**Kick-off: dual thyristor power module**

Our soft-starter and heater-control customers want two thyristors in series in one insulated module. They bolt it to a heat sink on 400 V, 50 Hz mains. We plan 20,000 a year. It is a mid-priced product: cost matters, but long life under repeated motor starts sells it.

**Electrical**
- 300 A mean through each thyristor, with the base at 70 °C and junctions at 125 °C at most
- 1600 V blocking; 7.2 kA surge for 10 ms
- 2500 V AC for one minute between circuit and heat sink
- Outside, from live metal to the base or its screws: 7 mm through air, 12 mm along surfaces
- 100,000 load cycles

**Fit in existing cabinets**
- Four M6 cap screws at 80 x 38 mm
- Width 55 mm at most; mass 1.2 kg at most
- Terminals 1 and 2 face up, 54 mm above the heat sink, on the long axis, 18 mm each side of the mounting centre
- Terminal 3, the common point, faces up at 26.5 mm, 59.5 mm from the centre. A cable duct starts 12 mm beyond its axis.
- All three take M8 bolts and busbars 5 mm thick. Fitters tighten to 10 N m. Busbars may push with 200 N: sideways on terminals 1 and 2, down on terminal 3.

**Use**
- We deliver it with terminals 1 and 2 joined, as an AC switch. For rectifier use, the fitter must be able to part them without taking a bolt out.
- Two pairs of control leads run from 2.8 x 0.8 mm tabs to M4 studs on the firing board. The pairs must not be interchangeable.
- Cabinets are dusty. Outer insulating parts must be flame class V-0.

Processes and suppliers are open.

**Design reasoning**

**What the starts do to the chips**

300 A mean in half-waves is 300 × π/2 = 471 A rms per chip. Terminal 3 carries both chips, 471 × √2 = 666 A. I allow 455 W of loss per chip, so 55 K between junction and base leaves 55/455 = 0.12 K/W.

The 100,000 cycles settle the first choice. Soldering the chips down would be cheaper. But a 30 mm chip on molybdenum and the copper under it differ by about 12 ppm/K, so a 50 K swing moves the chip's edge by 12e-6 × 15 mm × 50 = 9 µm at each start. Solder has to shear by that much; a dry joint under pressure slides. I clamp both chips, with a silvered molybdenum washer 0.3 mm thick on each cathode.

Surge capacity grows with chip area, so I take about the largest chip that the 36 mm terminal pitch allows. With 31.5 mm flanges in wells with 1.6 mm walls, a 30 mm chip leaves 1.1 mm between the wells.

**One bar, one chip upside down**

With both chips anode down, a strap must run from the top of one stack to the foot of the other, through the 4.5 mm between the flanges. At 7 A/mm² and 28 mm wide it is 2.4 mm thick. That leaves about 2 mm for all the insulation against 1600 V, and adds a joint at full current. Instead I turn thyristor 2 over, and one flat copper bar under both chips becomes terminal 3. The price is that thyristor 2 sheds its heat through its 25 mm cathode instead of its 30 mm anode, so it runs hotter.

Terminals 1 and 2 lie straight above the chips. Folded strips would have to go round the clamp; a round post, 13.5 mm across, goes through the middle of the springs. Its section is 143 mm², and 93 mm² beside the M8 thread.

The bar is 5 mm copper, 19 mm wide at its neck: 666/95 = 7.0 A/mm² in the riser. That is high for a free bar, but this one is short and cooled at both ends. It rises at 60° to terminal 3, where it is 22 mm wide. The 200 N push bends it at the foot of the riser: 200 × 27.5 / 73 mm³ = 75 MPa, which half-hard copper stands, as it yields at about 200 MPa.

Under the bar lies a 1 mm aluminium nitride plate. Taking only the chip's own 707 mm², it costs about 4 K at 455 W; alumina would cost about 27 K, half of what I have. The plate stands out 2.5 mm past the pad, which gives 3.5 mm of creepage in silicone gel.

**Nine kilonewtons that stay**

A cathode of 452 mm² at 20 MPa needs 9 kN. Disc springs of 31.5 x 16.3 x 1.5 mm give about 3 kN each at 0.6 mm, two thirds of their 0.9 mm cone. Three in a nest make 9 kN. One nest would lose up to 1.5 kN for each 0.1 mm of settling; two nests rim to rim double the travel to 1.2 mm and halve that loss, to about 8% at most.

Stack heights scatter by some 0.4 mm each way. If the plate went down to a fixed stop, that would be up to 0.4 × 7.5 = 3 kN of error. So a press loads the plate with 9 kN round each post and stands still while the six M5 screws are tightened until they bear the load. The geometry leaves room for the scatter: 1.35 mm between plate and frame tubes, 1.4 mm between screw heads and roof, and screw tips 1.6 mm inside the heat-sink face.

The clamp plate is 6 mm 42CrMo4. Across both large holes, 31.9 mm of width remains: 9000 N × 12.8 mm / 191 mm³ = 600 MPa, with more at the hole edges. It has to be hardened and tempered, which brings its yield to about 900 MPa; the peak at those edges must still be worked out against that before release. The base is 7.5 mm half-hard copper with a 1 mm raised bed; soft copper would yield under the clamp. I estimate that it still bows by 0.04 mm when free. A thicker base would be stiffer, but each millimetre adds 92 × 50 mm³ of copper, 41 g, toward the 1.2 kg limit.

Plate and springs are at earth, so a 3.5 mm alumina ring and a 1 mm PTFE sleeve part them from each post. A hardened thrust washer spreads the spring's edge load over the alumina.

**Gates, and keeping everything in line**

Each gate sits in the centre of a clamped face. A bore in the copper holds a small coil spring and a plastic plunger, which press a headed wire on the gate with 2.5 N. The wire is bent beforehand and laid into open slots, so nobody threads it through a hole.

A moulded frame stands in six seats of the base and locates ceramic, bar, chips, posts and control tabs. It carries none of the clamp force. Hexagonal post flanges sit in hexagonal wells, as a second stop against the fitter's spanner.

The two control plugs have keys on mirrored sides. A wrong plug, held straight, stops on the socket's rim with its contacts still 0.5 mm above the tabs.

**Making 20,000 a year**

Housing, frame, terminal support, plugs and plungers are injection-moulded; the outer ones are V-0 grades. The housing's slot for the bar is open to the rim, so the housing drops over the bar and the mould needs no side core there. Bar, link, tabs and washers are stamped. The bar's pad is then ground on both faces, because bent strip is not flat enough for a pressed joint. Posts are cold-headed: turning them from bar would waste most of the copper. The base is sawn and milled from flat bar. Ceramics are fired, then lapped or ground. Chips, disc springs, fasteners and crimp contacts are bought.

**Order of assembly**

Base, ceramic and bar go down first, the bar with its gate contact already in. The frame with its tabs follows, then chips in their silicone rings, posts, sleeves and insulators. The inner control wires are soldered while all is open. Then come washers, springs, plate, press and screws. The housing is bonded on, and the support slides in from the end with its nut. Gel fills the lower part, epoxy closes the tab windows, and elastic silicone seals the posts, which must be free to follow their springs. Link, bolts and leads come last.

**Check against the brief**

- 300 A at 70 °C: to be tested. I estimate 0.095 and 0.112 K/W, so 113 and 121 °C. If the greased joints turn out as poor as dry ones, thyristor 2 reaches about 125.5 °C, which is a miss: it would then need a chip with less loss, so I have to measure these joints before I settle the chip. This is the design's thinnest margin.
- 1600 V blocking: chips are bought to it; to be tested in the module.
- 7.2 kA surge: to be tested.
- 2500 V isolation and 100,000 cycles: to be tested.
- Outside distances: met, over 8 mm in air and over 14 mm along surfaces.
- M6 pattern: met, but only with small 11 mm washers, which leave no gap to the housing.
- Width: met, 50 mm. Mass: met, about 1.0 kg.
- Terminal positions: met on the bare posts, missed as delivered: the link lifts busbars there by 1.5 mm. Shorter posts would only move that miss to rectifier use, so before release I ask the buyer whether the existing busbars can sit at 55.5 mm. The support ends 10.3 mm beyond terminal 3's axis.
- M8 with 5 mm busbars: met at nominal sizes. The bolts engage 10 mm in the posts with the link in place, and 6.5 mm in terminal 3's nut, just short of its 6.8 mm height, so a thicker busbar there needs a longer bolt. As delivered, with no busbar, that bolt's tip is only 0.5 mm off the pocket's floor. The tolerances of bolt, washers, bar and support have to be added up against both figures; if they use up the gap, the pocket must be deeper.
- 10 N m: met at the posts. At a friction coefficient of 0.1 the pole face holds 8 N m and the springs' inner edge 7 N m, before the hexagon acts. The nut's plastic pocket is to be tested.
- 200 N: met for the copper, to be tested for the chips. With the busbar on the link, the post sees 200 × 38 / 241 mm³ = 32 MPa at its root, and cathode pressure rises or falls by up to 6 MPa at the edges, on a mean of 20 MPa. The bar sees 75 MPa.
- Parting terminals 1 and 2: met. The link has two slots, open to the same side, so with both bolts slack it pulls off sideways, whole. With a round hole at terminal 2 it would only swing off terminal 1. Left there, it would make the module 25 + 45 = 70 mm wide, and be bare and live within reach of a hand or a neighbouring part. The open slot costs about 25 of the 86 mm² of contact face on that post.
- Control pairs: met at the module, by the keys; missed at the firing board. The wires differ there, red and white for thyristor 1, black and yellow for thyristor 2, but the lugs of both pairs are alike and fit every stud. Before release, each pair needs a holder that sets its two lugs to fit its own studs only; the board's stud spacings have to be settled for this, and the holders add cost. Tabs and M4 ring lugs: met.
- V-0 outside: met by the grades of the mouldings; to be tested for post and socket seals, label, lug sleeves and lead insulation, which have no stated class.
- Dust: sealed by bonding, resin and gel; to be tested.
- Cost: not costed; that takes quotes for 20,000 a year, which I don't have yet.

The model doesn't have the lug holders yet.

Some other weak spots remain. The link runs at 471/24 = 20 A/mm² and relies on the posts for cooling; how hot they get together is still open, and if it is too hot, the link must be wider, as a thicker one would lift the busbars further. The steel plate closes round each post and wastes an estimated 3 W. The tabs stand 2.5 mm above their sockets when unplugged. The bonded module cannot be repaired inside.

design.py (build123d, millimetres) builds the pieces and their assembly, and ends with product, the parts list, where each made piece names the folder of its shop programs. Its other words: joins: how the copies of a body hold; order: each copy with the way it comes from, and how far; in_place: wound, tied or threaded where it sits; yearly: how many are made in a year; spec: the ratings, loads, sizes and flows of such a product; tools: tool points with their payload; harnesses: wires and cables with their ends, holds and runs, cut to length; fills: oil, gas, sand, potting or vacuum in a vessel, not drawn. Part 1 of 2:

FILE: design.py
"""Dual thyristor module, 300 A, 1600 V: two pressure-contact stacks on one common bar, on an isolated base."""
from math import copysign, cos, radians, sin, tan

from build123d import *


UP = (Align.CENTER, Align.CENTER, Align.MIN)
DOWN = (Align.CENTER, Align.CENTER, Align.MAX)
DRAFT = 0.6
PLAY = 0.2
BOND = 0.15  # epoxy line at each side of the bar
SEAM = 0.4  # room for the scatter of bent and stacked pieces

# Baseplate
BASE_L, BASE_W, BASE_T, BASE_R = 92, 50, 7.5, 1
FIX_X, FIX_Y, FIX_D, FIX_CSK = 80, 38, 6.5, 7.5  # module 50, for M6 cap screws with small washers, ISO 7092
BED_H, BED_D, BED_BLEND, SEAT_D = 1, 34, 8.5, 7.7  # a ground bed: it stiffens the base, and locates housing and frame
STACK_PITCH = 36
STACKS = (-STACK_PITCH / 2, STACK_PITCH / 2)
FIXINGS = [(i * FIX_X / 2, j * FIX_Y / 2) for j in (-1, 1) for i in (j, -j)]

# Chip stack
CERAMIC_T, CERAMIC_RIM = 1, 2.5  # it stands out past the bar all round: 3.5 of creepage
APRON_X, APRON_L, APRON_W, APRON_ANGLE = -31, 6.5, 26, 63  # the ceramic runs on under the bar's bend
CHIP_D, CHIP_T, CHIP_GATE = 30, 2, 3.5  # the largest that the posts' pitch has room for
POLE_D, POLE_BORE, POLE_H, MOAT_W = 25, 7, 0.9, 4  # the chip's cathode, and the raised copper that meets it
MOLY_T = 0.3
RING_D, RING_LIP, RING_GRIP, RING_FLARE = 31.2, 0.7, 0.7, 1  # stretched over chip and washer
FLANGE_AF, FLANGE_T = 31.5, 2.5  # a hexagon, keyed in the frame against the spanner
POST_D, POST_TOP, POST_R = 13.5, 54, 0.6
POST_THREAD, POST_DRILL, POST_DRILLED = 18.5, 6.8, 22.5
PIN_D, PIN_HOLE, PIN_ROOT, PIN_DRILLED, PIN_H, PIN_HEAD_D, PIN_HEAD_H = 1.2, 1.15, 2.4, 3.2, 2, 2, 0.4  # solder pin of a K wire
POST_PIN, BAR_PIN = Rot(Z=60) * Pos(X=16), Pos(-8.8, 16.5)

# Gate contact, measured from the chip's face
GATE_WIRE, GATE_HEAD_D, GATE_HEAD_H = 0.6, 1.5, 0.3
GATE_RISE, GATE_BEND, GATE_REACH = 1.4, 0.7, 21.5
GATE_SLEEVE_D, GATE_SLEEVE_BORE, GATE_SLEEVE_L = 1.2, 0.5, 19.3  # stretched over the wire
GATE_BORE, SLOT_W, SLOT_H = 4, 1.5, 2  # open toward the chip: the bent wire is laid in
PLUNGER_H, PIP_H, SADDLE_W = 2.3, 0.8, 1  # its slot grips the soft sleeve
COIL_D, COIL_WIRE, COIL_FITTED, COIL_FREE, COIL_TURNS = 3, 0.3, 1.8, 3.2, 2  # 2.5 N on the gate
BORE_H = GATE_HEAD_H + PLUNGER_H + COIL_FITTED - MOLY_T
GATE_ANGLES = (-90, 105)

# Clamp: a press loads the plate round each post with CLAMP_N, through a rocker, and stands still while the screws are tightened
# until they bear the whole load; so neither the stacks' heights nor the plate's bending set the force
CLAMP_N = 9000  # on each stack: 20 MPa on the cathode
INSULATOR_D, INSULATOR_BORE, INSULATOR_T = 24, 16, 3.5
SLEEVE_D, SLEEVE_WALL, SLEEVE_L = 15.6, 1, 25.4  # round the post; it guides the springs
THRUST_D, THRUST_BORE, THRUST_T = 23, 15.7, 2.5  # it spreads the spring's edge load over the ceramic
DISC_D, DISC_BORE, DISC_T, DISC_FREE = 31.5, 16.3, 1.5, 2.4  # DIN 2093
DISC_SQUEEZE, DISCS = 0.6, 3  # 3 kN each; two nests lie rim to rim and give 1.2 of travel
NEST_H = DISC_FREE - DISC_SQUEEZE + (DISCS - 1) * DISC_T
PLATE_L, PLATE_W, PLATE_T, PLATE_R, PLATE_HOLE = 63.5, 44.6, 6, 4, 15.8
SCREW_D, SCREW_L, SCREW_HOLE, SCREW_X, SCREW_Y = 5, 40, 5.3, 27.5, 18
SCREW_PITCH, SCREW_THREAD = 0.8, 16
SCREWS = [(i * SCREW_X, j * SCREW_Y) for j in (-1, 1) for i in (j, 0, -j)]
SCREW_HEAD, SCREW_HEAD_H, SCREW_KEY, SCREW_KEY_H = 8.5, 3.5, 4, 1.9  # DIN 6912: low heads leave room for the stacks' scatter between roof and heat sink

# Stack frame
FRAME_WALL, TUBE_D, SPIGOT_D, SCALLOP_D = 1.6, 8.2, 7.4, 13
TUBE_GAP = 1.35  # the plate stays clear of the screws' tubes on the lowest stack

# Common bar and link
BAR_TOP, BAR_END, BAR_W, BAR_R = 26.5, -68.5, 22, 2
BAR_T, BAR_SKIM, SKIM_X = 5, 0.1, -33.9  # both faces of the pad are ground
PAD_D, PAD_W, NECK_W = 32, 38, 19  # the pad spreads the heat; the neck fills the housing's nose
RISER_X, RISER_ANGLE, BAR_BEND, SHOULDER_ANGLE = -32, 60, 5, 9
TERMINAL_X, BOLT_HOLE = -59.5, 8.5
BAR_HOLE = 9
LINK_L, LINK_W, LINK_T, LINK_R = 54, 16, 1.5, 0.75

# Terminal fasteners, M8
BOLT_D, BOLT_L, BOLT_PITCH, HEAD_AF, HEAD_H = 8, 20, 1.25, 14, 5.3
CROSS_D, CROSS_W, CROSS_DEPTH, CROSS_CORE = 7.6, 1.4, 4, 5.2  # cross recess H3
WASHER_BORE, WASHER_D, WASHER_T, LOCK_D, LOCK_T = 8.4, 18, 1.5, 13.5, 2
NUT_AF, NUT_H, NUT_WALL = 13, 6.8, 1.8  # ISO 4032, and its pocket's wall

# Housing
CASE_L, CASE_TOP, CASE_CHAMFER, CASE_R = 69, 48.5, 2, 1
END_X, END_W, NOSE_BLEND, TOWER_BLEND, TOWER_TOP = 45.5, 24, 5, 3, 39.5
WALL = 2
POST_HOLE = 14.5
FUNNEL_D, FUNNEL_H = 18.2, 1.5  # leads each post into its hole
LABEL_L, LABEL_H, LABEL_T, LABEL_R, LABEL_Z = 62, 21, 0.1, 0.5, 26.5
SOCKET_DEPTH, SOCKET_FLOOR, SOCKET_WALL, LEAD_IN = 7.5, 3, 1.2, 1
SEAL_L, SEAL_W, SEAL_H = 5, 8, 1.5  # a well of resin in each socket's floor

# Terminal support
SUPPORT_TOP, SUPPORT_KNEE, SUPPORT_BOTTOM, SUPPORT_KEEL, SUPPORT_END = 26, 17, 8.5, 10, -69.8
SHIELD_T, SHIELD_W = 3, 25
TIP_ROOM, TIP_FLOOR = 9.4, 1  # for the bolt

# Control tabs, plugs and leads
TAB_W, TAB_T, TAB_HOLE = 2.8, 0.8, 1.2  # DIN 46244
TAB_X, TAB_PITCH, TAB_TOP = 40.5, 4.4, 42
TAB_SHANK, TAB_STAKE, TAB_LUG, TAB_LUG_H = 4, 1.2, 3.2, 3.2
CARRIER_L, CARRIER_W = 4.8, 7.4  # the frame's block for each pair of tabs
PLUG_Y, PLUG_L, PLUG_W, PLUG_TOP = 5.7, 5.6, 8.8, 52
FOOT_L, FOOT_W, FOOT_TOP = 6, 9.2, 42
KEY_L, KEY_W, KEY_TOP = 2, 2, 49
KEY_Y = 1.5  # each key lies toward the module's middle, so a plug enters its own socket only
CLIP_L, CLIP_W, CLIP_H, CLIP_TOTAL, LANCE_W, LANCE_OUT = 3.4, 2, 6.5, 14, 1.2, 0.7
CLIP_SEAT, MOUTH = 3, 0.6  # the key is in its way before a tab meets its receptacle
LEAD_D, LUG_D, LUG_HOLE, LUG_T, LUG_NECK, BARREL_D, BARREL_L = 1.7, 7.5, 4.3, 0.5, 4.5, 2.6, 5
SHRINK_D, SHRINK_L = 3.2, 13
HANK_X, HANK_Z, HANK_RISE, HANK_SQUARE = 0.8, 57.2, 3.55, 2.3  # the leads lie in a twisted hank round the top bolts
HANK_LONG, HANK_WIDE, HANK_CLOSE, HANK_LAY, HANK_TWIST = 31.5, 14.8, 2.2, 1.2, 2
LAY_ORDER, LEAD_CUTS = (90, 0, 180, 270), (350, 360, 346, 347)
LUG_POSES = [((-12, 3.2, 69.3), 5, 15, 10), ((-17.5, -1, 66.8), 3, 5, 0), ((-23, 10.2, 64.7), 3, 5, -50), ((-18.5, 6.3, 66.7), 5, 11, 30)]  # eye, turn, dip, roll
PLUGS = (-PLUG_Y, PLUG_Y)
TABS = [y + side * TAB_PITCH / 2 for y in PLUGS for side in (-1, 1)]  # K1, G1, G2, K2

# Heights above the heat sink
BED_Z = BASE_T + BED_H
BAR_Z = BED_Z + CERAMIC_T
PAD_T = BAR_T - 2 * BAR_SKIM
CELL_Z = BAR_Z + PAD_T
FRAME_Z = CELL_Z + PLAY
POST_Z = CELL_Z + CHIP_T + MOLY_T
INSULATOR_Z = POST_Z + POLE_H + FLANGE_T
SLEEVE_Z = INSULATOR_Z + POST_R / 2
THRUST_Z = INSULATOR_Z + INSULATOR_T
DISC_Z = THRUST_Z + THRUST_T
PLATE_Z = DISC_Z + 2 * NEST_H
SOCKET_Z = TOWER_TOP - SOCKET_DEPTH
NUT_Z = BAR_TOP - BAR_T - NUT_H
POST_H = POST_TOP - POST_Z
FRAME_H = INSULATOR_Z - FRAME_Z
TAB_HOLES = [(0, TAB_TOP - INSULATOR_Z - 2), (TAB_LUG_H / 2 - TAB_LUG, TAB_LUG_H / 2)]  # detent, solder eye

# The bar's riser: the straight between its two bends, and where the upper bend ends
BEND_SPAN = 2 * BAR_BEND + BAR_T
RISER_L = (BAR_TOP - CELL_Z - BAR_SKIM - BEND_SPAN * (1 - cos(radians(RISER_ANGLE)))) / sin(radians(RISER_ANGLE))
CREST_X = RISER_X - BEND_SPAN * sin(radians(RISER_ANGLE)) - RISER_L * cos(radians(RISER_ANGLE))
UPPER_BEND = Pos(CREST_X, 0, BAR_TOP - BAR_T - BAR_BEND)


def ring(outside, bore, height):
    with BuildPart() as part:
        with BuildSketch():
            Circle(outside / 2)
            Circle(bore / 2, mode=Mode.SUBTRACT)
        extrude(amount=height)
    return part.part


def bed_outline():
    with BuildSketch() as outline:
        RectangleRounded(CASE_L - 2 * (WALL + PLAY), BASE_W - 2 * (WALL + PLAY), CASE_R)
        with Locations(*[(x, 0) for x in STACKS]):
            Circle(BED_D / 2)
        fillet([v for v in outline.vertices() if 1 < abs(v.Y) < BED_D / 2], BED_BLEND)
    return outline.sketch


def make_baseplate():
    with BuildPart() as part:
        with BuildSketch():
            RectangleRounded(BASE_L, BASE_W, BASE_R)
        extrude(amount=BASE_T)
        with Locations(*[(x, y, BASE_T) for x, y in FIXINGS]):
            CounterSinkHole(FIX_D / 2, FIX_CSK / 2, counter_sink_angle=90)
        extrude(bed_outline(), amount=BED_Z)
        with Locations(*[(x, y, BED_Z) for x, y in SCREWS]):
            CounterBoreHole(SCREW_D / 2, SEAT_D / 2, BED_H)  # M5, and a seat for the frame's spigot
    return part.part


def pad_outline():
    """The bar's pad under both chips, scalloped round the frame's feet."""
    with BuildSketch() as outline:
        Rectangle(2 * SCREW_X, PAD_W)
        with Locations(*[(x, 0) for x in STACKS]):
            Circle(PAD_D / 2)
        with Locations(*SCREWS):
            Circle(SCALLOP_D / 2, mode=Mode.SUBTRACT)
        fillet([v for v in outline.vertices() if abs(v.Y) > 1 and abs(abs(v.Y) - SCREW_Y) > PLAY], BAR_R)
    return outline.sketch


def make_isolating_plate(stock=0):
    """stock: what is left on both faces for lapping."""
    with BuildPart() as part:
        with BuildSketch(Plane.XY.offset(-stock)):
            add(pad_outline())
            offset(amount=CERAMIC_RIM)
            with Locations((APRON_X, 0)):
                Trapezoid(APRON_W, APRON_L, APRON_ANGLE, rotation=90, align=(Align.CENTER, Align.MIN))
        extrude(amount=CERAMIC_T + 2 * stock)
    return part.part


def bar_outline(end=BAR_END, shoulder=-END_X):
    """The common bar from above; the terminal reaches from end to shoulder."""
    with BuildSketch() as outline:
        with Locations((end, 0)):
            Rectangle(-end, NECK_W, align=(Align.MIN, Align.CENTER))
            Rectangle(shoulder - end, BAR_W, align=(Align.MIN, Align.CENTER))
        fillet(outline.vertices().group_by(Axis.X)[0], BAR_R)
        add(pad_outline())
    return outline.sketch


def bar_strip(width):
    """The cranked strip, before it is trimmed and ground; z = 0 is the ceramic's top."""
    low, high, tangent = PAD_T / 2, BAR_TOP - BAR_Z - BAR_T / 2, BEND_SPAN / 2 * tan(radians(RISER_ANGLE / 2))
    with BuildPart() as strip:
        with BuildLine(Plane.XZ):
            FilletPolyline((END_X, low), (RISER_X - tangent, low), (CREST_X + tangent, high), (BAR_END, high), radius=BEND_SPAN / 2)
        with BuildSketch(Plane.YZ.offset(END_X)):
            with Locations((0, low)):
                Rectangle(width, BAR_T)
        sweep()
    return strip.part


def make_common_bar():
    top = BAR_TOP - BAR_Z
    with BuildPart() as part:
        add(bar_strip(BASE_W))
        extrude(bar_outline(), amount=top, mode=Mode.INTERSECT)
        with Locations(UPPER_BEND * Pos(Z=-BAR_Z) * Rot(Y=SHOULDER_ANGLE)):  # the terminal's shoulders lie in the bend
            with GridLocations(0, NECK_W + BAR_T, 1, 2):
                Box(BAR_T, BAR_T, BEND_SPAN, align=(Align.MIN, Align.CENTER, Align.MIN), mode=Mode.SUBTRACT)
        with Locations((SKIM_X, 0, PAD_T)):
            Box(BASE_L, BASE_W, BAR_T, align=(Align.MIN, Align.CENTER, Align.MIN), mode=Mode.SUBTRACT)
        with Locations(Pos(STACKS[1], 0, PAD_T) * Rot(Z=GATE_ANGLES[1])):  # pole and gate contact of thyristor 2
            add(ring(POLE_D + 2 * MOAT_W, POLE_D, -POLE_H), mode=Mode.SUBTRACT)
            Hole(GATE_BORE / 2, BORE_H)
            Box(GATE_REACH, SLOT_W, SLOT_H, align=(Align.MIN, Align.CENTER, Align.MAX), mode=Mode.SUBTRACT)
        with Locations(BAR_PIN * Pos(Z=PAD_T)):
            Hole(PIN_HOLE / 2, PIN_DRILLED)
        with Locations((TERMINAL_X, 0, top)):
            Hole(BAR_HOLE / 2)
    return part.part


def make_chip():
    """The cathode and its centre gate are the face at z = 0."""
    with BuildPart() as part:
        Cylinder(CHIP_D / 2, CHIP_T, align=DOWN)
        add(ring(POLE_BORE, CHIP_GATE, -0.1), mode=Mode.SUBTRACT)  # moat between gate and cathode
    return part.part


def make_molybdenum_washer():
    return ring(POLE_D, POLE_BORE, MOLY_T)


def make_centring_ring():
    """z = 0 is the cathode. The lip covers the chip's rim, holds the washer and leads onto the pole."""
    chip, pole, back = (CHIP_D - RING_GRIP) / 2, (POLE_D - RING_GRIP) / 2, PLAY - CHIP_T
    with BuildPart() as part:
        with BuildSketch(Plane.XZ):
            Polygon((pole, 0), (chip, 0), (chip, back), (RING_D / 2, back), (RING_D / 2, RING_LIP), (pole + RING_FLARE / 2, RING_LIP), align=None)
        revolve()
    return part.part


def make_gate_spring():
    return ring(COIL_D, COIL_D - 2 * COIL_WIRE, COIL_FITTED)


def plunger_slot():
    with BuildPart() as slot:
        with BuildSketch():
            with Locations((GATE_BORE / 2, 0)):
                SlotCenterToCenter(GATE_BORE, SADDLE_W)
        extrude(amount=GATE_RISE + SADDLE_W / 2 - GATE_HEAD_H)
    return slot.part


def make_gate_plunger():
    """It straddles the gate wire's bend and presses on the head; the pip centres the spring."""
    with BuildPart() as part:
        Cylinder((GATE_BORE - PLAY) / 2, PLUNGER_H, align=UP)
        Cylinder((COIL_D - PLAY) / 2 - COIL_WIRE, PLUNGER_H + PIP_H, align=UP)
        add(plunger_slot(), mode=Mode.SUBTRACT)
    return part.part


def make_gate_wire():
    with BuildPart() as part:
        with BuildLine(Plane.XZ):
            FilletPolyline((0, 0), (0, GATE_RISE), (GATE_REACH, GATE_RISE), radius=GATE_BEND)
        with BuildSketch():
            Circle(GATE_WIRE / 2)
        sweep()
        Cylinder(GATE_HEAD_D / 2, GATE_HEAD_H, align=UP)
    return part.part


def make_gate_sleeve():
    return ring(GATE_SLEEVE_D, GATE_SLEEVE_BORE, GATE_SLEEVE_L)


def make_terminal_post():
    """Both posts are alike; bore, slot and pin hole serve on thyristor 1."""
    with BuildPart() as part:
        with BuildSketch(Plane.XY.offset(POLE_H)):
            RegularPolygon(FLANGE_AF / 2, 6, major_radius=False)
        extrude(amount=FLANGE_T)
        Cylinder(POST_D / 2, POST_H, align=UP)
        fillet(part.edges().filter_by(GeomType.CIRCLE).group_by(Axis.Z)[-2], POST_R)
        Cylinder(POLE_D / 2, POLE_H, align=UP)
        Cylinder(GATE_BORE / 2, BORE_H, align=UP, mode=Mode.SUBTRACT)
        Box(2 * FLANGE_AF, SLOT_W, SLOT_H, align=UP, mode=Mode.SUBTRACT)
        with Locations(POST_PIN):
            Hole(PIN_HOLE / 2)
        with Locations((0, 0, POST_H)):
            CounterBoreHole(POST_DRILL / 2, BOLT_D / 2, POST_THREAD, POST_DRILLED)  # M8
    return part.part


def make_cathode_pin():
    """The knurled root lies under z = 0."""
    with BuildPart() as part:
        with Locations((0, 0, PIN_H)):
            Cylinder(PIN_D / 2, PIN_H + PIN_ROOT, align=DOWN)
            Cylinder(PIN_HEAD_D / 2, PIN_HEAD_H, align=DOWN)
    return part.part


def make_thrust_insulator():
    return ring(INSULATOR_D, INSULATOR_BORE, INSULATOR_T)


def make_post_sleeve():
    return ring(SLEEVE_D, SLEEVE_D - 2 * SLEEVE_WALL, SLEEVE_L)


def make_thrust_washer():
    return ring(THRUST_D, THRUST_BORE, THRUST_T)


def make_disc_spring():
    """As squeezed: the bore's edge bears on thrust washer or clamp plate, the rim on the other nest."""
    cone = DISC_FREE - DISC_SQUEEZE - DISC_T
    with BuildPart() as part:
        with BuildSketch(Plane.XZ):
            Polygon((DISC_BORE / 2, 0), (DISC_D / 2, cone), (DISC_D / 2, cone + DISC_T), (DISC_BORE / 2, DISC_T), align=None)
        revolve()
    return part.part


def make_clamp_plate():
    with BuildPart() as part:
        with BuildSketch():
            RectangleRounded(PLATE_L, PLATE_W, PLATE_R)
        extrude(amount=PLATE_T)
        with Locations(*[(x, 0) for x in STACKS]):
            Hole(PLATE_HOLE / 2)
        with Locations(*SCREWS):
            Hole(SCREW_HOLE / 2)
    return part.part


def make_clamp_screw():
    with BuildPart() as part:
        Cylinder(SCREW_D / 2, SCREW_L, align=DOWN)
        Cylinder(SCREW_HEAD / 2, SCREW_HEAD_H, align=UP)
        with BuildSketch(Plane.XY.offset(SCREW_HEAD_H)):
            RegularPolygon(SCREW_KEY / 2, 6, major_radius=False)
        extrude(amount=-SCREW_KEY_H, mode=Mode.SUBTRACT)
    return part.part


def frame_bores():
    """A hexagonal well for each stack, which centres the chip and keys the post, and the screws' holes."""
    with BuildPart() as bores:
        with BuildSketch(Plane.XY.offset(-POLE_H - PLAY)):
            with Locations(*[(x, 0) for x in STACKS]):
                RegularPolygon((FLANGE_AF + PLAY) / 2, 6, major_radius=False, rotation=30)
        extrude(amount=FRAME_H + POLE_H + PLAY, taper=-DRAFT)
        with BuildSketch(Plane.XY.offset(BASE_T - FRAME_Z)):
            with Locations(*SCREWS):
                Circle(SCREW_HOLE / 2)
        extrude(amount=PLATE_Z - BASE_T, taper=-DRAFT)
    return bores.part


def make_stack_frame():
    """It locates ceramic, bar, chips, posts and tabs from the base, and covers the screws. z = 0 lies just over the bar."""
    with BuildPart() as part:
        with BuildSketch():  # feet in the bar's scallops
            with Locations(*SCREWS):
                Circle(SCALLOP_D / 2 - BOND)
            Rectangle(PLATE_L + 2 * PLAY, PLATE_W + 2 * PLAY, mode=Mode.INTERSECT)
        extrude(amount=-PAD_T, taper=DRAFT)
        with Locations(*SCREWS):  # spigots: past the ceramic into the base
            Cylinder(SPIGOT_D / 2, FRAME_Z - BASE_T, align=DOWN)
        with BuildSketch():
            with Locations(*SCREWS):
                Circle(TUBE_D / 2)
        extrude(amount=PLATE_Z - TUBE_GAP - FRAME_Z, taper=DRAFT)
        with BuildSketch():  # the wells' walls, and the tabs' blocks
            with Locations(*[(x, 0) for x in STACKS]):
                wall = RegularPolygon((FLANGE_AF + PLAY) / 2 + FRAME_WALL, 6, major_radius=False, rotation=30)
            fillet(wall.vertices(), 2 * FRAME_WALL)
            with Locations(*[(TAB_X, y) for y in PLUGS]):
                Rectangle(CARRIER_L, CARRIER_W)
        extrude(amount=FRAME_H, taper=DRAFT)
        with BuildSketch():  # ribs to the middle tubes and to the blocks
            with GridLocations(0, 2 * SCREW_Y - SCALLOP_D, 1, 2):
                Rectangle(WALL, SCALLOP_D / 2)
            with Locations(*[(TAB_X - CARRIER_L + 1, y) for y in PLUGS]):
                Rectangle(CARRIER_L, WALL)
        extrude(amount=FRAME_H, taper=DRAFT)
        add(frame_bores(), mode=Mode.SUBTRACT)
        with BuildSketch():  # the riser leaves here
            with Locations((RISER_X + WALL, 0)):
                Rectangle(2 * BAR_T, NECK_W + 4 * WALL, align=(Align.MAX, Align.CENTER))
        extrude(amount=FRAME_H, taper=-DRAFT, mode=Mode.SUBTRACT)
        with Locations(Pos(STACKS[0], 0, CHIP_T + GATE_RISE - GATE_SLEEVE_D / 2 - 2 * PLAY) * Rot(Z=GATE_ANGLES[0])):  # notch for gate wire 1
            Box(GATE_REACH, WALL, FRAME_H, align=(Align.MIN, Align.CENTER, Align.MIN), mode=Mode.SUBTRACT)
        with Locations(*[(TAB_X, y) for y in TABS]):
            Box(TAB_W + PLAY, TAB_T + PLAY, FRAME_H, align=UP, mode=Mode.SUBTRACT)
    return part.part


def housing_form(inset=0):
    """The housing as a solid, from its rim; with inset = WALL, the room in it."""
    half, end, corner = CASE_L / 2 - inset, END_X - inset, CASE_R - inset / 4
    with BuildPart() as form:
        for way, top, blend in ((-1, CASE_TOP, NOSE_BLEND), (1, TOWER_TOP, TOWER_BLEND)):  # body with nose, then gate tower
            with BuildSketch() as plan:
                RectangleRounded(2 * half, BASE_W - 2 * inset, corner)
                with Locations((way * end / 2, 0)):
                    RectangleRounded(end, END_W - 2 * inset, corner)
                fillet(plan.vertices().sort_by_distance((way * half, 0, 0))[:2], blend + inset)
            extrude(amount=top - BASE_T - inset, taper=DRAFT)
            if way < 0:
                add(roof_form(inset), mode=Mode.INTERSECT)
    return form.part


def roof_form(inset):
    """Body and nose with square corners, so that the roof's chamfers meet in mitres."""
    lean = (CASE_TOP - BASE_T) * tan(radians(DRAFT))
    half, end = CASE_L / 2 - inset, END_X - inset
    with BuildPart() as form:
        with BuildSketch() as plan:
            Rectangle(2 * half, BASE_W - 2 * inset)
            Rectangle(end, END_W - 2 * inset, align=(Align.MAX, Align.CENTER))
            fillet(plan.vertices().sort_by_distance((-half, 0, 0))[:2], NOSE_BLEND + inset)
        extrude(amount=CASE_TOP - BASE_T - inset)
        chamfer(form.edges().group_by(Axis.Z)[-1], CASE_CHAMFER + lean - 0.75 * inset)
    return form.part


def seal_well():
    with BuildPart() as well:
        with BuildSketch():
            RectangleRounded(SEAL_L, SEAL_W, CASE_R)
        extrude(amount=SEAL_H)
    return well.part


def plug_sockets():
    with BuildPart() as sockets:
        with BuildSketch(Plane.XY.offset(SOCKET_Z - BASE_T)):
            with Locations(*[(TAB_X, y) for y in PLUGS]):
                Rectangle(FOOT_L + 2 * PLAY, FOOT_W + 2 * PLAY)
            with Locations(*[(TAB_X, y - copysign(KEY_Y, y)) for y in PLUGS]):
                Rectangle(PLUG_L / 2 + KEY_L + PLAY, KEY_W + 2 * PLAY, align=(Align.MAX, Align.CENTER))
        extrude(amount=SOCKET_DEPTH, taper=-DRAFT)
        with Locations(*[(TAB_X, y, SOCKET_Z - SEAL_H - BASE_T) for y in PLUGS]):
            add(seal_well())
    return sockets.part


def tab_windows():
    """A funnel leads each pair of tabs through its socket's floor; the gel goes in between the two."""
    with BuildPart() as windows:
        for amount, taper in ((SOCKET_FLOOR - SEAL_H - LEAD_IN, 0), (-LEAD_IN, -45)):
            with BuildSketch(Plane.XY.offset(SOCKET_Z - SOCKET_FLOOR + LEAD_IN - BASE_T)):
                with Locations(*[(TAB_X, y) for y in PLUGS]):
                    Rectangle(TAB_W + 2 * PLAY, TAB_PITCH + TAB_T + 2 * PLAY)
            extrude(amount=amount, taper=taper)
    return windows.part


def bar_slot():
    """The opening in the nose: its top slopes with the bar's bend, and the support's tongue shuts the rest."""
    high, half, slope = BAR_TOP - BASE_T + SEAM, NECK_W / 2 + BOND, 2 * SHOULDER_ANGLE
    with BuildPart() as slot:
        with BuildSketch(Plane.YZ.offset(-END_X)):
            Trapezoid(2 * (half + high * tan(radians(DRAFT))), high, 90 - DRAFT, align=(Align.CENTER, Align.MIN))
        extrude(amount=WALL + CASE_R + PLAY)
        bend = Plane(UPPER_BEND * Pos(Z=-BASE_T) * Rot(Y=slope))
        split(bisect_by=bend.offset(BAR_BEND + BAR_T + SEAM), keep=Keep.BOTTOM)
    return slot.part


def housing_room():
    floor, inner = SOCKET_Z - SOCKET_FLOOR - BASE_T, TAB_X - PLUG_L / 2 - KEY_L - SOCKET_WALL
    with BuildPart() as room:
        add(housing_form(WALL))
        with BuildSketch(Plane.XY.offset(floor)):  # the sockets hang into the tower
            with Locations((inner, 0)):
                Rectangle(END_W, BASE_W, align=(Align.MIN, Align.CENTER))
        extrude(amount=SOCKET_DEPTH + SOCKET_FLOOR, taper=-DRAFT, mode=Mode.SUBTRACT)
        add(tab_windows())
        with Locations(*[(x, 0, CASE_TOP - WALL - BASE_T) for x in STACKS]):  # a funnel round each post
            Cylinder(FUNNEL_D / 2 + CASE_R, FUNNEL_H, align=DOWN, mode=Mode.SUBTRACT)
            Cone(FUNNEL_D / 2, POST_HOLE / 2, FUNNEL_H, align=DOWN)
    return room.part


def make_housing():
    with BuildPart() as part:
        add(housing_form())
        add([housing_room(), plug_sockets(), bar_slot()], mode=Mode.SUBTRACT)
        with Locations(*[(x, 0) for x in STACKS]):
            Hole(POST_HOLE / 2)
    return part.part


def make_post_seal():
    """Elastic, so that the post can follow its springs; it stands on the sleeve."""
    return ring(POST_HOLE, POST_D, CASE_TOP - SLEEVE_Z - SLEEVE_L)


def make_socket_seal():
    """Poured on the cured gel: it shuts the window and anchors the two tabs."""
    with BuildPart() as part:
        add(seal_well())
        split(bisect_by=Plane.XY.offset(SEAL_H - PLAY), keep=Keep.BOTTOM)
        with GridLocations(0, TAB_PITCH, 1, 2):
            Box(TAB_W, TAB_T, SEAL_H, align=UP, mode=Mode.SUBTRACT)
    return part.part


def support_pockets():
    seat = BAR_TOP - BAR_T
    tip, root = BAR_END - TERMINAL_X, -END_X - TERMINAL_X
    with BuildPart() as pockets:
        with BuildSketch(Plane.XY.offset(-NUT_H - PLAY)):  # keeps the nut from turning
            RegularPolygon((NUT_AF + PLAY) / 2, 6, major_radius=False, rotation=30)
        extrude(amount=NUT_H + PLAY, taper=-DRAFT)
        with BuildSketch():
            SlotOverall(NUT_AF - 1, TIP_ROOM)
        extrude(amount=SUPPORT_BOTTOM + TIP_FLOOR - seat, taper=DRAFT)
        with BuildSketch():  # coring
            with Locations((root - SHIELD_T, 0)):
                RectangleRounded(5, SUPPORT_KEEL, 1)
        extrude(amount=SUPPORT_BOTTOM + WALL - seat, taper=DRAFT)
        with BuildSketch():  # cored corners round the nut's wall
            with Locations((tip + 1, 0)):
                Rectangle(root - tip - WALL - 1, END_W - 2 * WALL, align=(Align.MIN, Align.CENTER))
            RegularPolygon(NUT_AF / 2 + NUT_WALL, 6, major_radius=False, rotation=30, mode=Mode.SUBTRACT)
            Rectangle(2 * WALL, END_W, mode=Mode.SUBTRACT)
        extrude(amount=SUPPORT_KNEE - seat, taper=DRAFT)
        with BuildSketch():  # the bar lies between three lips
            with Locations((tip - SEAM, 0)):
                RectangleRounded(root - tip + 2 * WALL, BAR_W + 2 * BOND, CASE_R, align=(Align.MIN, Align.CENTER))
        extrude(amount=SUPPORT_TOP - seat, taper=-DRAFT)
        with BuildSketch(Plane.XZ):  # the bed follows the bar's bend
            with Locations((CREST_X - PLAY - TERMINAL_X, -BAR_BEND)):
                Rectangle(BAR_BEND - SEAM, BAR_BEND, align=(Align.MIN, Align.MIN))
                Circle(BAR_BEND, mode=Mode.SUBTRACT)
        extrude(amount=BAR_W / 2 + BOND, both=True)
    return pockets.part


def make_terminal_support():
    """Origin: the bolt's axis, on the face under the bar."""
    seat = BAR_TOP - BAR_T
    tip, root, top = SUPPORT_END - TERMINAL_X, -END_X - TERMINAL_X, SUPPORT_TOP - seat
    with BuildPart() as part:
        with BuildSketch(Plane.XY.offset(top)):
            with Locations((tip, 0)):
                RectangleRounded(root - tip - 1, END_W, CASE_R, align=(Align.MIN, Align.CENTER))
        extrude(amount=SUPPORT_BOTTOM - SUPPORT_TOP, taper=DRAFT)
        with BuildSketch(Plane.YZ):  # the underside slopes in to a keel
            Polygon((SUPPORT_KEEL / 2, SUPPORT_BOTTOM - seat), (END_W / 2, SUPPORT_BOTTOM - seat), (END_W / 2, SUPPORT_KNEE - seat), align=None)
            mirror(about=Plane.YZ)
        extrude(amount=root, both=True, mode=Mode.SUBTRACT)
        with BuildSketch(Plane.XY.offset(top)):  # shield against the nose
            with Locations((root, 0)):
                RectangleRounded(SHIELD_T, SHIELD_W, CASE_R, align=(Align.MAX, Align.CENTER))
        extrude(amount=SUPPORT_BOTTOM - SUPPORT_TOP, taper=DRAFT)
        with BuildSketch():  # tongue in the housing's slot
            with Locations((root + WALL, 0)):
                Rectangle(WALL + 0.5, NECK_W + PLAY, align=(Align.MAX, Align.CENTER))
        extrude(amount=BASE_T + PLAY - seat, taper=DRAFT)
        add(support_pockets(), mode=Mode.SUBTRACT)
    return part.part


def tab_outline(staked=False):
    """y = 0 is the shoulder that stands on the frame."""
    with BuildSketch() as outline:
        RectangleRounded(TAB_W, TAB_TOP - INSULATOR_Z, 1, align=(Align.CENTER, Align.MIN))
        Rectangle(TAB_W, FRAME_H if staked else FRAME_H + TAB_STAKE, align=(Align.CENTER, Align.MAX))
        if staked:  # the root's end is spread under the frame's block
            with Locations((0, -FRAME_H)):
                Rectangle(TAB_SHANK, TAB_STAKE * TAB_W / TAB_SHANK, align=(Align.CENTER, Align.MAX))
        Rectangle(TAB_SHANK, TAB_LUG_H, align=(Align.CENTER, Align.MIN))
        RectangleRounded(TAB_LUG, TAB_LUG_H, 0.5, align=(Align.MAX, Align.MIN))
    return outline.sketch


def make_control_tab(staked=True):
    with BuildPart() as part:
        extrude(tab_outline(staked), amount=TAB_T)
        with Locations(*TAB_HOLES):
            Hole(TAB_HOLE / 2)
    return part.part


def plug_chambers():
    with BuildPart() as chambers:
        with BuildSketch(Plane.XY.offset(CLIP_SEAT)):
            with GridLocations(0, TAB_PITCH, 1, 2):
                Rectangle(CLIP_L + PLAY, CLIP_W + PLAY)
        extrude(amount=PLUG_TOP - SOCKET_Z - CLIP_SEAT, taper=-DRAFT)
    return chambers.part


def make_gate_plug(key=KEY_Y):
    with BuildPart() as part:
        for length, width, top in ((PLUG_L, PLUG_W, PLUG_TOP), (FOOT_L, FOOT_W, FOOT_TOP)):
            with BuildSketch():
                Rectangle(length, width)
            extrude(amount=top - SOCKET_Z, taper=DRAFT)
        with BuildSketch():
            with Locations((0, key)):
                Rectangle(PLUG_L / 2 + KEY_L, KEY_W, align=(Align.MAX, Align.CENTER))
        extrude(amount=KEY_TOP - SOCKET_Z, taper=DRAFT)
        add(plug_chambers(), mode=Mode.SUBTRACT)
        with GridLocations(0, TAB_PITCH, 1, 2):
            Box(TAB_W + 2 * PLAY, TAB_T + 2 * PLAY, CLIP_SEAT, align=UP, mode=Mode.SUBTRACT)
        with BuildSketch():  # lead-in for the tabs
            with GridLocations(0, TAB_PITCH, 1, 2):
                Rectangle(TAB_W + 2 * (PLAY + MOUTH), TAB_T + 2 * (PLAY + MOUTH))
        extrude(amount=MOUTH, taper=45, mode=Mode.SUBTRACT)
        with BuildSketch():  # ledges for the receptacles' lances
            Rectangle(LANCE_W + 2 * PLAY, TAB_PITCH)
        extrude(amount=CLIP_SEAT + CLIP_H + PLAY, taper=DRAFT, mode=Mode.SUBTRACT)
    return part.part


def make_rear_gate_plug():
    return make_gate_plug(-KEY_Y)


def make_receptacle():
    with BuildPart() as part:
        Box(CLIP_L, CLIP_W, CLIP_H + 1.5, align=UP)
        Cylinder(CLIP_W / 2, CLIP_TOTAL, align=UP)
        Box(TAB_W + PLAY, TAB_T - 0.04, CLIP_H + 1, align=UP, mode=Mode.SUBTRACT)  # grips the tab
        with BuildSketch(Plane.YZ):
            Polygon((CLIP_W / 2, CLIP_H / 2), (CLIP_W / 2 + LANCE_OUT, CLIP_H), (CLIP_W / 2, CLIP_H), align=None)
        extrude(amount=LANCE_W / 2, both=True)
    return part.part


def make_ring_lug():
    """The eye lies at the origin and the barrel along +x."""
    with BuildPart() as part:
        with BuildSketch():
            Circle(LUG_D / 2)
            Rectangle(LUG_NECK + 1, BARREL_D - PLAY, align=(Align.MIN, Align.CENTER))
            Circle(LUG_HOLE / 2, mode=Mode.SUBTRACT)
        extrude(amount=LUG_T / 2, both=True)
        with Locations(Plane.YZ.offset(LUG_NECK)):
            add(ring(BARREL_D, LEAD_D, BARREL_L))
    return part.part


def make_lug_sleeve():
    with BuildPart() as part:
        with Locations(Plane.YZ.offset(LUG_NECK)):
            add(ring(SHRINK_D, LEAD_D, SHRINK_L))
            Cylinder(BARREL_D / 2 - 0.04, BARREL_L, align=UP, mode=Mode.SUBTRACT)  # shrunk on the barrel
    return part.part


def link_outline():
    with BuildSketch() as outline:
        RectangleRounded(LINK_L, LINK_W, LINK_R)
        with Locations(*[(x, -LINK_W) for x in STACKS]):  # both slots open to one side: the link pulls off whole under slack bolts
            SlotCenterToCenter(2 * LINK_W, BOLT_HOLE, rotation=90, mode=Mode.SUBTRACT)
        fillet([v for v in outline.vertices().group_by(Axis.Y)[0] if abs(v.X) < LINK_L / 2 - 2 * LINK_R], LINK_R)
    return outline.sketch


def make_link():
    with BuildPart() as part:
        extrude(link_outline(), amount=LINK_T)
    return part.part


def make_terminal_bolt():
    with BuildPart() as part:
        with BuildSketch():
            RegularPolygon(HEAD_AF / 2, 6, major_radius=False)
        extrude(amount=HEAD_H)
        Cone(HEAD_AF / 2 - PLAY + HEAD_H * tan(radians(60)), HEAD_AF / 2 - PLAY, HEAD_H, align=UP, mode=Mode.INTERSECT)
        Cylinder(BOLT_D / 2, BOLT_L, align=DOWN)
        for plane in (Plane.XZ, Plane.YZ):
            with BuildSketch(plane):
                Polygon((-CROSS_D / 2, HEAD_H), (-1, HEAD_H - CROSS_DEPTH), (1, HEAD_H - CROSS_DEPTH), (CROSS_D / 2, HEAD_H), align=None)
            extrude(amount=CROSS_W / 2, both=True, mode=Mode.SUBTRACT)
        with BuildSketch(Plane.XY.offset(HEAD_H)):
            RegularPolygon(CROSS_CORE / 2, 4)
        extrude(amount=-CROSS_DEPTH, taper=12, mode=Mode.SUBTRACT)
    return part.part


def make_spring_washer():
    """As squeezed flat."""
    with BuildPart() as part:
        add(ring(LOCK_D, WASHER_BORE, LOCK_T))
        fillet(part.edges().filter_by(GeomType.CIRCLE), 0.5)
        with Locations(Location((LOCK_D / 2, 0, LOCK_T / 2), (20, 0, 0))):
            Box(LOCK_D, 0.8, 2 * LOCK_T, mode=Mode.SUBTRACT)
    return part.part


def make_plain_washer():
    return ring(WASHER_D, WASHER_BORE, WASHER_T)


def make_terminal_nut():
    with BuildPart() as part:
        with BuildSketch():
            RegularPolygon(NUT_AF / 2, 6, major_radius=False)
            Circle(BOLT_D / 2, mode=Mode.SUBTRACT)
        extrude(amount=NUT_H)
    return part.part


def make_label():
    with BuildPart() as part:
        with BuildSketch():
            RectangleRounded(LABEL_L, LABEL_H, LABEL_R)
        extrude(amount=LABEL_T)
    return part.part

# Each cell's origin is its chip's gate. Thyristor 1 lies anode down (3 to 2), thyristor 2 cathode down (1 to 3).
CELLS = [Pos(STACKS[0], 0, CELL_Z + CHIP_T) * Rot(Z=GATE_ANGLES[0]),
         Pos(STACKS[1], 0, POST_Z - CHIP_T) * Rot(Z=GATE_ANGLES[1]) * Rot(X=180)]
POSTS = [Pos(x, 0, POST_Z) * Rot(Z=GATE_ANGLES[0]) for x in STACKS]
PINS = [POSTS[0] * POST_PIN * Pos(Z=POLE_H + FLANGE_T), BAR_PIN * Pos(Z=CELL_Z)]
NESTS = [*[Pos(Z=DISC_Z + n * DISC_T) for n in range(DISCS)], *[Pos(Z=PLATE_Z - n * DISC_T) * Rot(X=180) for n in reversed(range(DISCS))]]
TERMINALS = [Pos(STACKS[1], 0, POST_TOP + LINK_T) * Rot(Z=140), Pos(STACKS[0], 0, POST_TOP + LINK_T) * Rot(Z=90),
             Pos(TERMINAL_X, 0, BAR_TOP) * Rot(Z=35)]
CLIPS = [Pos(TAB_X, y, SOCKET_Z + CLIP_SEAT) * Rot(Z=180 * n) for n, y in enumerate(TABS)]
LABEL_AT = Location((0, (LABEL_Z - BASE_T) * tan(radians(DRAFT)) - BASE_W / 2, LABEL_Z), (90 - DRAFT, 0, 0))
LUGS = [Pos(eye) * Rot(Z=turn) * Rot(Y=dip) * Rot(X=roll) for eye, turn, dip, roll in LUG_POSES]

if __name__ == "__main__":
    assembly = Compound(children=[
        Location((0, 0, 0)) * make_baseplate(),  # Baseplate-1
        Location((0, 0, BED_Z)) * make_isolating_plate(),  # Isolating plate-1
        Location((0, 0, BAR_Z)) * make_common_bar(),  # Common bar-1
        Location((0, 0, FRAME_Z)) * make_stack_frame(),  # Stack frame-1
        *[cell * make_chip() for cell in CELLS],  # Chip
        *[cell * make_centring_ring() for cell in CELLS],  # Centring ring
        *[cell * make_molybdenum_washer() for cell in CELLS],  # Molybdenum washer
        *[cell * make_gate_wire() for cell in CELLS],  # Gate wire
        *[cell * Pos(Z=GATE_HEAD_H) * make_gate_plunger() for cell in CELLS],  # Gate plunger
        *[cell * Pos(Z=GATE_HEAD_H + PLUNGER_H) * make_gate_spring() for cell in CELLS],  # Gate spring
        *[cell * Pos(GATE_BEND, 0, GATE_RISE) * Rot(Y=90) * make_gate_sleeve() for cell in CELLS],  # Gate sleeve
        *[at * make_terminal_post() for at in POSTS],  # Terminal post
        *[at * make_cathode_pin() for at in PINS],  # Cathode pin
        *[Pos(x, 0, SLEEVE_Z) * make_post_sleeve() for x in STACKS],  # Post sleeve
        *[Pos(x, 0, INSULATOR_Z) * make_thrust_insulator() for x in STACKS],  # Thrust insulator
        *[Pos(x, 0, THRUST_Z) * make_thrust_washer() for x in STACKS],  # Thrust washer
        *[Pos(X=x) * at * make_disc_spring() for at in NESTS for x in STACKS],  # Disc spring
        Location((0, 0, PLATE_Z)) * make_clamp_plate(),  # Clamp plate-1
        *[Pos(x, y, PLATE_Z + PLATE_T) * make_clamp_screw() for x, y in SCREWS],  # Clamp screw
        *[Pos(TAB_X, y + TAB_T / 2, INSULATOR_Z) * Rot(X=90) * make_control_tab() for y in TABS],  # Control tab
        *[Pos(TAB_X, y, SOCKET_Z - SEAL_H) * make_socket_seal() for y in PLUGS],  # Socket seal
        *[Pos(x, 0, SLEEVE_Z + SLEEVE_L) * make_post_seal() for x in STACKS],  # Post seal
        Location((TERMINAL_X, 0, BAR_TOP - BAR_T)) * make_terminal_support(),  # Terminal support-1
        Location((TERMINAL_X, 0, NUT_Z), (0, 0, 30)) * make_terminal_nut(),  # Terminal nut-1
        Location((0, 0, BASE_T)) * make_housing(),  # Housing-1
        LABEL_AT * make_label(),  # Label-1
        Location((0, 0, POST_TOP)) * make_link(),  # Link-1
        *[at * make_plain_washer() for at in TERMINALS],  # Plain washer
        *[at * Pos(Z=WASHER_T) * make_spring_washer() for at in TERMINALS],  # Spring washer
        *[at * Pos(Z=WASHER_T + LOCK_T) * make_terminal_bolt() for at in TERMINALS],  # Terminal bolt
        Location((TAB_X, PLUGS[0], SOCKET_Z)) * make_gate_plug(),  # Gate plug-1
        Location((TAB_X, PLUGS[1], SOCKET_Z)) * make_rear_gate_plug(),  # Rear gate plug-1
        *[at * make_receptacle() for at in CLIPS],  # Receptacle
        *[at * make_ring_lug() for at in LUGS],  # Ring lug
        *[at * make_lug_sleeve() for at in LUGS],  # Lug sleeve
    ])


def made(name, material, finish, **flags):
    return {name: {"folder": name.lower().replace(" ", "_"), "material": material, "finish": finish, **flags}}


def copies(name, count):
    return [f"{name}-{n + 1}" for n in range(count)]


def put(*names, way=(0, 0, 1), travel=60):
    return {"put": list(names), "from": list(way), "travel": travel}


def gate_steps(n):
    """Spring and plunger drop into the pole's bore, and the sleeved wire is laid in its slot."""
    cell = Plane(CELLS[n - 1])
    return [{"group": f"gate {n}", "steps": [{"put": [f"Gate wire-{n}"]}, put(f"Gate sleeve-{n}", way=cell.x_dir)]},
            *[put(name, way=-cell.z_dir) for name in (f"Gate spring-{n}", f"Gate plunger-{n}", f"@gate {n}")]]


def cell_steps(n):
    """Washer and chip are set in their ring, and go into the well as one."""
    inside = [put(f"{name}-{n}", way=-Plane(CELLS[n - 1]).z_dir) for name in ("Molybdenum washer", "Chip")]
    return [{"group": f"cell {n}", "steps": [{"put": [f"Centring ring-{n}"]}, *inside]}, put(f"@cell {n}")]


def soldered(copy, at, out):
    return {"on": copy, "by": "solder", "at": list(at), "out": list(out)}


def inner_wire(n, start, rise, hold, run):
    """From a gate or cathode pin by rise to a dab of silicone on the frame, and by run round the second post to the lug of tab n."""
    lug = soldered(f"Control tab-{n + 1}", (TAB_X - TAB_LUG, TABS[n], INSULATOR_Z + TAB_LUG_H / 2), (-1, 0, 0))
    return {"name": f"Inner {NETS[n]}", "after": "Thrust insulator-1", "ends": {"chip": start, "tab": lug},
            "holds": {"dab": {"by": "glue", "on": "Stack frame-1", "at": [*hold[0], INSULATOR_Z + 0.8], "along": [*hold[1], 0]}},
            "runs": [{"via": ["chip", *rise, "dab", *run, "tab"], "dressed": True}],
            "wires": [[NETS[n], "chip.1", "tab.1", f"AWG24 {COLOURS[n]} silicone 3 kV", GATE_AMPS]]}


def hank(n):
    """Lead n arches from its plug to the back, then goes round the top bolts twice."""
    points = [[TAB_X, TABS[n], PLUG_TOP + 4]]
    for angle in range(40, 790, 12):
        turns, lay = (angle - 180) / 360, radians(HANK_TWIST * angle + LAY_ORDER[n])
        out = HANK_LAY * cos(lay) - HANK_CLOSE * min(turns, 1)
        u, v = (copysign(abs(w) ** (2 / HANK_SQUARE), w) for w in (cos(radians(angle)), sin(radians(angle))))
        points.append([HANK_X + (HANK_LONG + out) * u, (HANK_WIDE + out) * v, HANK_Z + HANK_RISE * turns + HANK_LAY * sin(lay)])
    return points


def lead(n):
    lug = Plane(LUGS[n])
    return {"name": f"Lead {NETS[n]}",
            "ends": {"plug": {"on": f"Control tab-{n + 1}", "drawn": f"Receptacle-{n + 1}", "by": "spade 2.8",
                              "at": [TAB_X, TABS[n], SOCKET_Z + CLIP_SEAT + CLIP_TOTAL], "out": [0, 0, 1], "keyed": "mirrored keys on the two plugs"},
                     "lug": {"on": f"Ring lug-{n + 1}", "drawn": f"Ring lug-{n + 1}", "by": "ring M4", "fitted_in_place": True,  # after its sleeve
                             "at": list(lug.origin + lug.x_dir * (LUG_NECK + BARREL_L)), "out": list(lug.x_dir)}},
            "runs": [{"via": ["plug", LEAD_CUTS[n], *hank(n), list(lug.origin + lug.x_dir * (LUG_NECK + SHRINK_L + 3)), "lug"], "dressed": True}],
            "wires": [[NETS[n], "plug.1", "lug.1", f"AWG22 {COLOURS[n]} silicone 600 V", GATE_AMPS]]}


NETS, COLOURS, GATE_AMPS = ("K1", "G1", "G2", "K2"), ("red", "white", "yellow", "black"), 0.2
GATE_TIPS = [(cell * Pos(GATE_REACH, 0, GATE_RISE)).position for cell in CELLS]
PIN_NECKS = [(pin * Pos(Z=PIN_H / 2)).position for pin in PINS]
GATE_PLUGS, CATHODES = ("Gate plug-1", "Rear gate plug-1"), ("Terminal post-1", "Common bar-1")
BLACK = "#26282e plastic"
product = {
    "name": "Dual thyristor power module, 300 A, 1600 V",
    "yearly": 20000,
    "pieces": {
        **made("Baseplate", "copper ETP", "nickel"),  # half-hard bar: soft copper would yield under the clamp
        **made("Isolating plate", "ceramic AlN", "light grey ceramic"),  # a film of thermal compound on both faces
        **made("Common bar", "copper ETP", "nickel"),  # half-hard strip
        **made("Stack frame", "PBT-GF30 V0", BLACK),
        **made("Centring ring", "silicone", "red rubber"),
        **made("Molybdenum washer", "molybdenum", "silver"),
        **made("Gate wire", "copper ETP", "silver"),
        **made("Gate plunger", "PPS-GF40", "brown plastic"),
        **made("Gate spring", "stainless steel 304", "stainless steel"),
        **made("Gate sleeve", "silicone", "white rubber"),
        **made("Terminal post", "copper ETP", "nickel"),
        **made("Cathode pin", "brass C260", "tin"),
        **made("Post sleeve", "PTFE", "white plastic"),
        **made("Thrust insulator", "ceramic Al2O3", "white ceramic"),
        **made("Thrust washer", "steel C45", "blackened steel"),  # phosphated
        **made("Clamp plate", "alloy steel 42CrMo4", "zinc steel"),
        **made("Socket seal", "cast epoxy", BLACK),
        **made("Post seal", "silicone", "black rubber"),
        **made("Control tab", "brass C260", "tin", set=True),
        **made("Terminal support", "PBT-GF30 V0", BLACK),
        **made("Housing", "PBT-GF30 V0", BLACK),
        **made("Label", "PET", "#e4e6f0 plastic"),
        **made("Link", "copper ETP", "nickel"),
        **made("Gate plug", "PA6 V0", BLACK),
        **made("Rear gate plug", "PA6 V0", BLACK),
        "Chip": {"bought": "thyristor chip 30 x 2 on molybdenum, centre gate, 1600 V 300 A, 455 W loss", "material": "molybdenum", "finish": "silver", "grams": 12},  # a silicon wafer alloyed to the disc
        "Disc spring": {"bought": "disc spring DIN 2093 31.5 x 16.3 x 1.5, free height 2.4", "material": "spring steel", "finish": "blackened steel", "grams": 6.7},
        "Clamp screw": {"bought": f"low-head cap screw DIN 6912 M{SCREW_D}x{SCREW_L}, class 8.8", "material": "steel", "finish": "blackened steel", "grams": 7,
                        "threads": [{"male": True, "d": SCREW_D, "pitch": SCREW_PITCH, "from": [0, 0, SCREW_THREAD - SCREW_L], "to": [0, 0, -SCREW_L]}]},
        "Terminal nut": {"bought": "ISO4032 M8"},
        "Plain washer": {"bought": "plain washer 8.4 x 18 x 1.5", "material": "steel", "finish": "nickel", "grams": 2.3},
        "Spring washer": {"bought": "split spring washer for M8, free height 4", "material": "spring steel", "finish": "nickel", "grams": 1.3},
        "Terminal bolt": {"bought": f"cross-recessed hexagon bolt M{BOLT_D}x{BOLT_L}", "material": "steel", "finish": "nickel", "grams": 13,
                          "threads": [{"male": True, "d": BOLT_D, "pitch": BOLT_PITCH, "from": [0, 0, 0], "to": [0, 0, -BOLT_L]}]},
        "Receptacle": {"bought": "crimp receptacle 2.8 x 0.8 with lance, DIN 46340", "material": "brass", "finish": "tin", "grams": 0.3},
        "Ring lug": {"bought": "crimp ring lug M4 for AWG22, eye 7.5 x 0.5", "material": "copper", "finish": "tin", "grams": 0.3},
        "Lug sleeve": {"bought": "heat-shrink sleeve 3.2 x 13", "material": "rubber", "finish": "black rubber", "grams": 0.1},
    },
    "joins": [
        *[[f"Centring ring-{n}", f"{name}-{n}", "press"] for name in ("Molybdenum washer", "Chip") for n in (1, 2)],  # stretched on
        *[[f"Gate sleeve-{n}", f"Gate wire-{n}", "press"] for n in (1, 2)],  # stretched on
        *[[f"Gate sleeve-{n}", pole, "glue"] for n, pole in enumerate(CATHODES, 1)],  # a dab of silicone at the slot's mouth takes the lead's pull
        *[[f"Cathode pin-{n}", pole, "press"] for n, pole in enumerate(CATHODES, 1)],
        *[[f"{name}-1", "Baseplate-1", "glue"] for name in ("Housing", "Stack frame", "Terminal support")],
        *[[seal, "Housing-1", "glue"] for name in ("Post seal", "Socket seal") for seal in copies(name, 2)],
        *[[f"Post seal-{n}", f"Terminal post-{n}", "glue"] for n in (1, 2)],
        *[[f"Socket seal-{(n + 1) // 2}", f"Control tab-{n}", "glue"] for n in (1, 2, 3, 4)],
        ["Terminal support-1", "Housing-1", "glue"],
        *[["Common bar-1", f"{name}-1", "glue"] for name in ("Housing", "Terminal support")],  # epoxy: holds the gel in, and the bar against the spanner
        *[[screw, "Baseplate-1", "glue"] for screw in copies("Clamp screw", 6)],  # thread locker: keeps the setting and seals the holes
        ["Label-1", "Housing-1", "glue"],
        *[[f"Lug sleeve-{n}", f"Ring lug-{n}", "press"] for n in (1, 2, 3, 4)],  # shrunk on by heat
        *[[tab, "Stack frame-1", "stake"] for tab in copies("Control tab", 4)],
        *[[f"Receptacle-{n}", f"Control tab-{n}", "press"] for n in (1, 2, 3, 4)],  # sprung contacts that pull off by hand
        *[[f"Receptacle-{n}", GATE_PLUGS[(n - 1) // 2], "snap"] for n in (1, 2, 3, 4)],
    ],
    "harnesses": [
        inner_wire(0, soldered("Cathode pin-1", PIN_NECKS[0] + (PIN_D / 2, 0, 0), (1, -0.3, 0)), [7], ((4, -10.2), (1, -0.3)),
                   [34, [11, -12.4, 22.2], [18, -14, 22.7], [25, -12.8, 22.7], [31.5, -9.2, 22.5]]),
        inner_wire(1, soldered("Gate wire-1", GATE_TIPS[0], (0.9, 0.2, 0.4)), [16, [-11, -18.5, 21]], ((-5, -12.5), (0.8, 0.5)),
                   [46, [1, -11.5, 21], [9, -13.2, 21], [18, -14.3, 21], [24.5, -12.3, 21], [30.5, -5.5, 21.2]]),
        inner_wire(2, soldered("Gate wire-2", GATE_TIPS[1], (0.3, 0, 1)), [12, [14.5, 20.6, 18.5], [16.6, 19.6, 20.6]], ((20.5, 17), (0.75, -0.66)),
                   [22, [24.5, 12.3, 21], [30.5, 5.5, 21.2]]),
        inner_wire(3, soldered("Cathode pin-2", PINS[1].position + (0, 0, PIN_H), (0.2, -0.1, 1)), [12, [-7.5, 15.6, 19.7], [-5, 13.5, 21]], ((0, 11), (1, -0.15)),
                   [38, [9, 12, 21.5], [18, 14, 22.7], [25, 12.8, 22.7], [31.5, 9.2, 22.5]]),
        *[lead(n) for n in range(4)],
    ],
    "fills": [{"in": "Housing-1", "of": "silicone gel", "litres": 0.031}],  # up to the socket seals; the shut air above lets it swell
    # volts is the mains and ka the 10 ms surge; amps is each chip's mean (471 rms), with the base at 70 C at most
    "spec": {"volts": 400, "amps": 300, "hz": 50, "ka": 7.2, "watts_lost": 910, "cooling": "base on a heat sink",
             "size": [115, 50, None], "grams": 1000,
             "loads": [{"on": "Clamp plate-1", "newtons": 2 * CLAMP_N, "way": [0, 0, 1]},
                       {"on": "Common bar-1", "newtons": 200, "way": [0, 0, -1], "at": [TERMINAL_X, 0, BAR_TOP]},
                       {"on": "Terminal post-2", "newtons": 200, "way": [0, 1, 0], "at": [STACKS[1], 0, POST_TOP]}],
             "mates": [["Baseplate-1", "module 50"], ["Terminal post-1", "M8"], ["Terminal post-2", "M8"], ["Terminal nut-1", "M8"],
                       *[[bolt, "stud M8"] for bolt in copies("Terminal bolt", 3)]],
             "swap": {"pull": [0, 0, 1], "grip": "Housing-1", "release": "four M6 screws, three terminal bolts and two gate plugs", "live": False, "tools": True}},
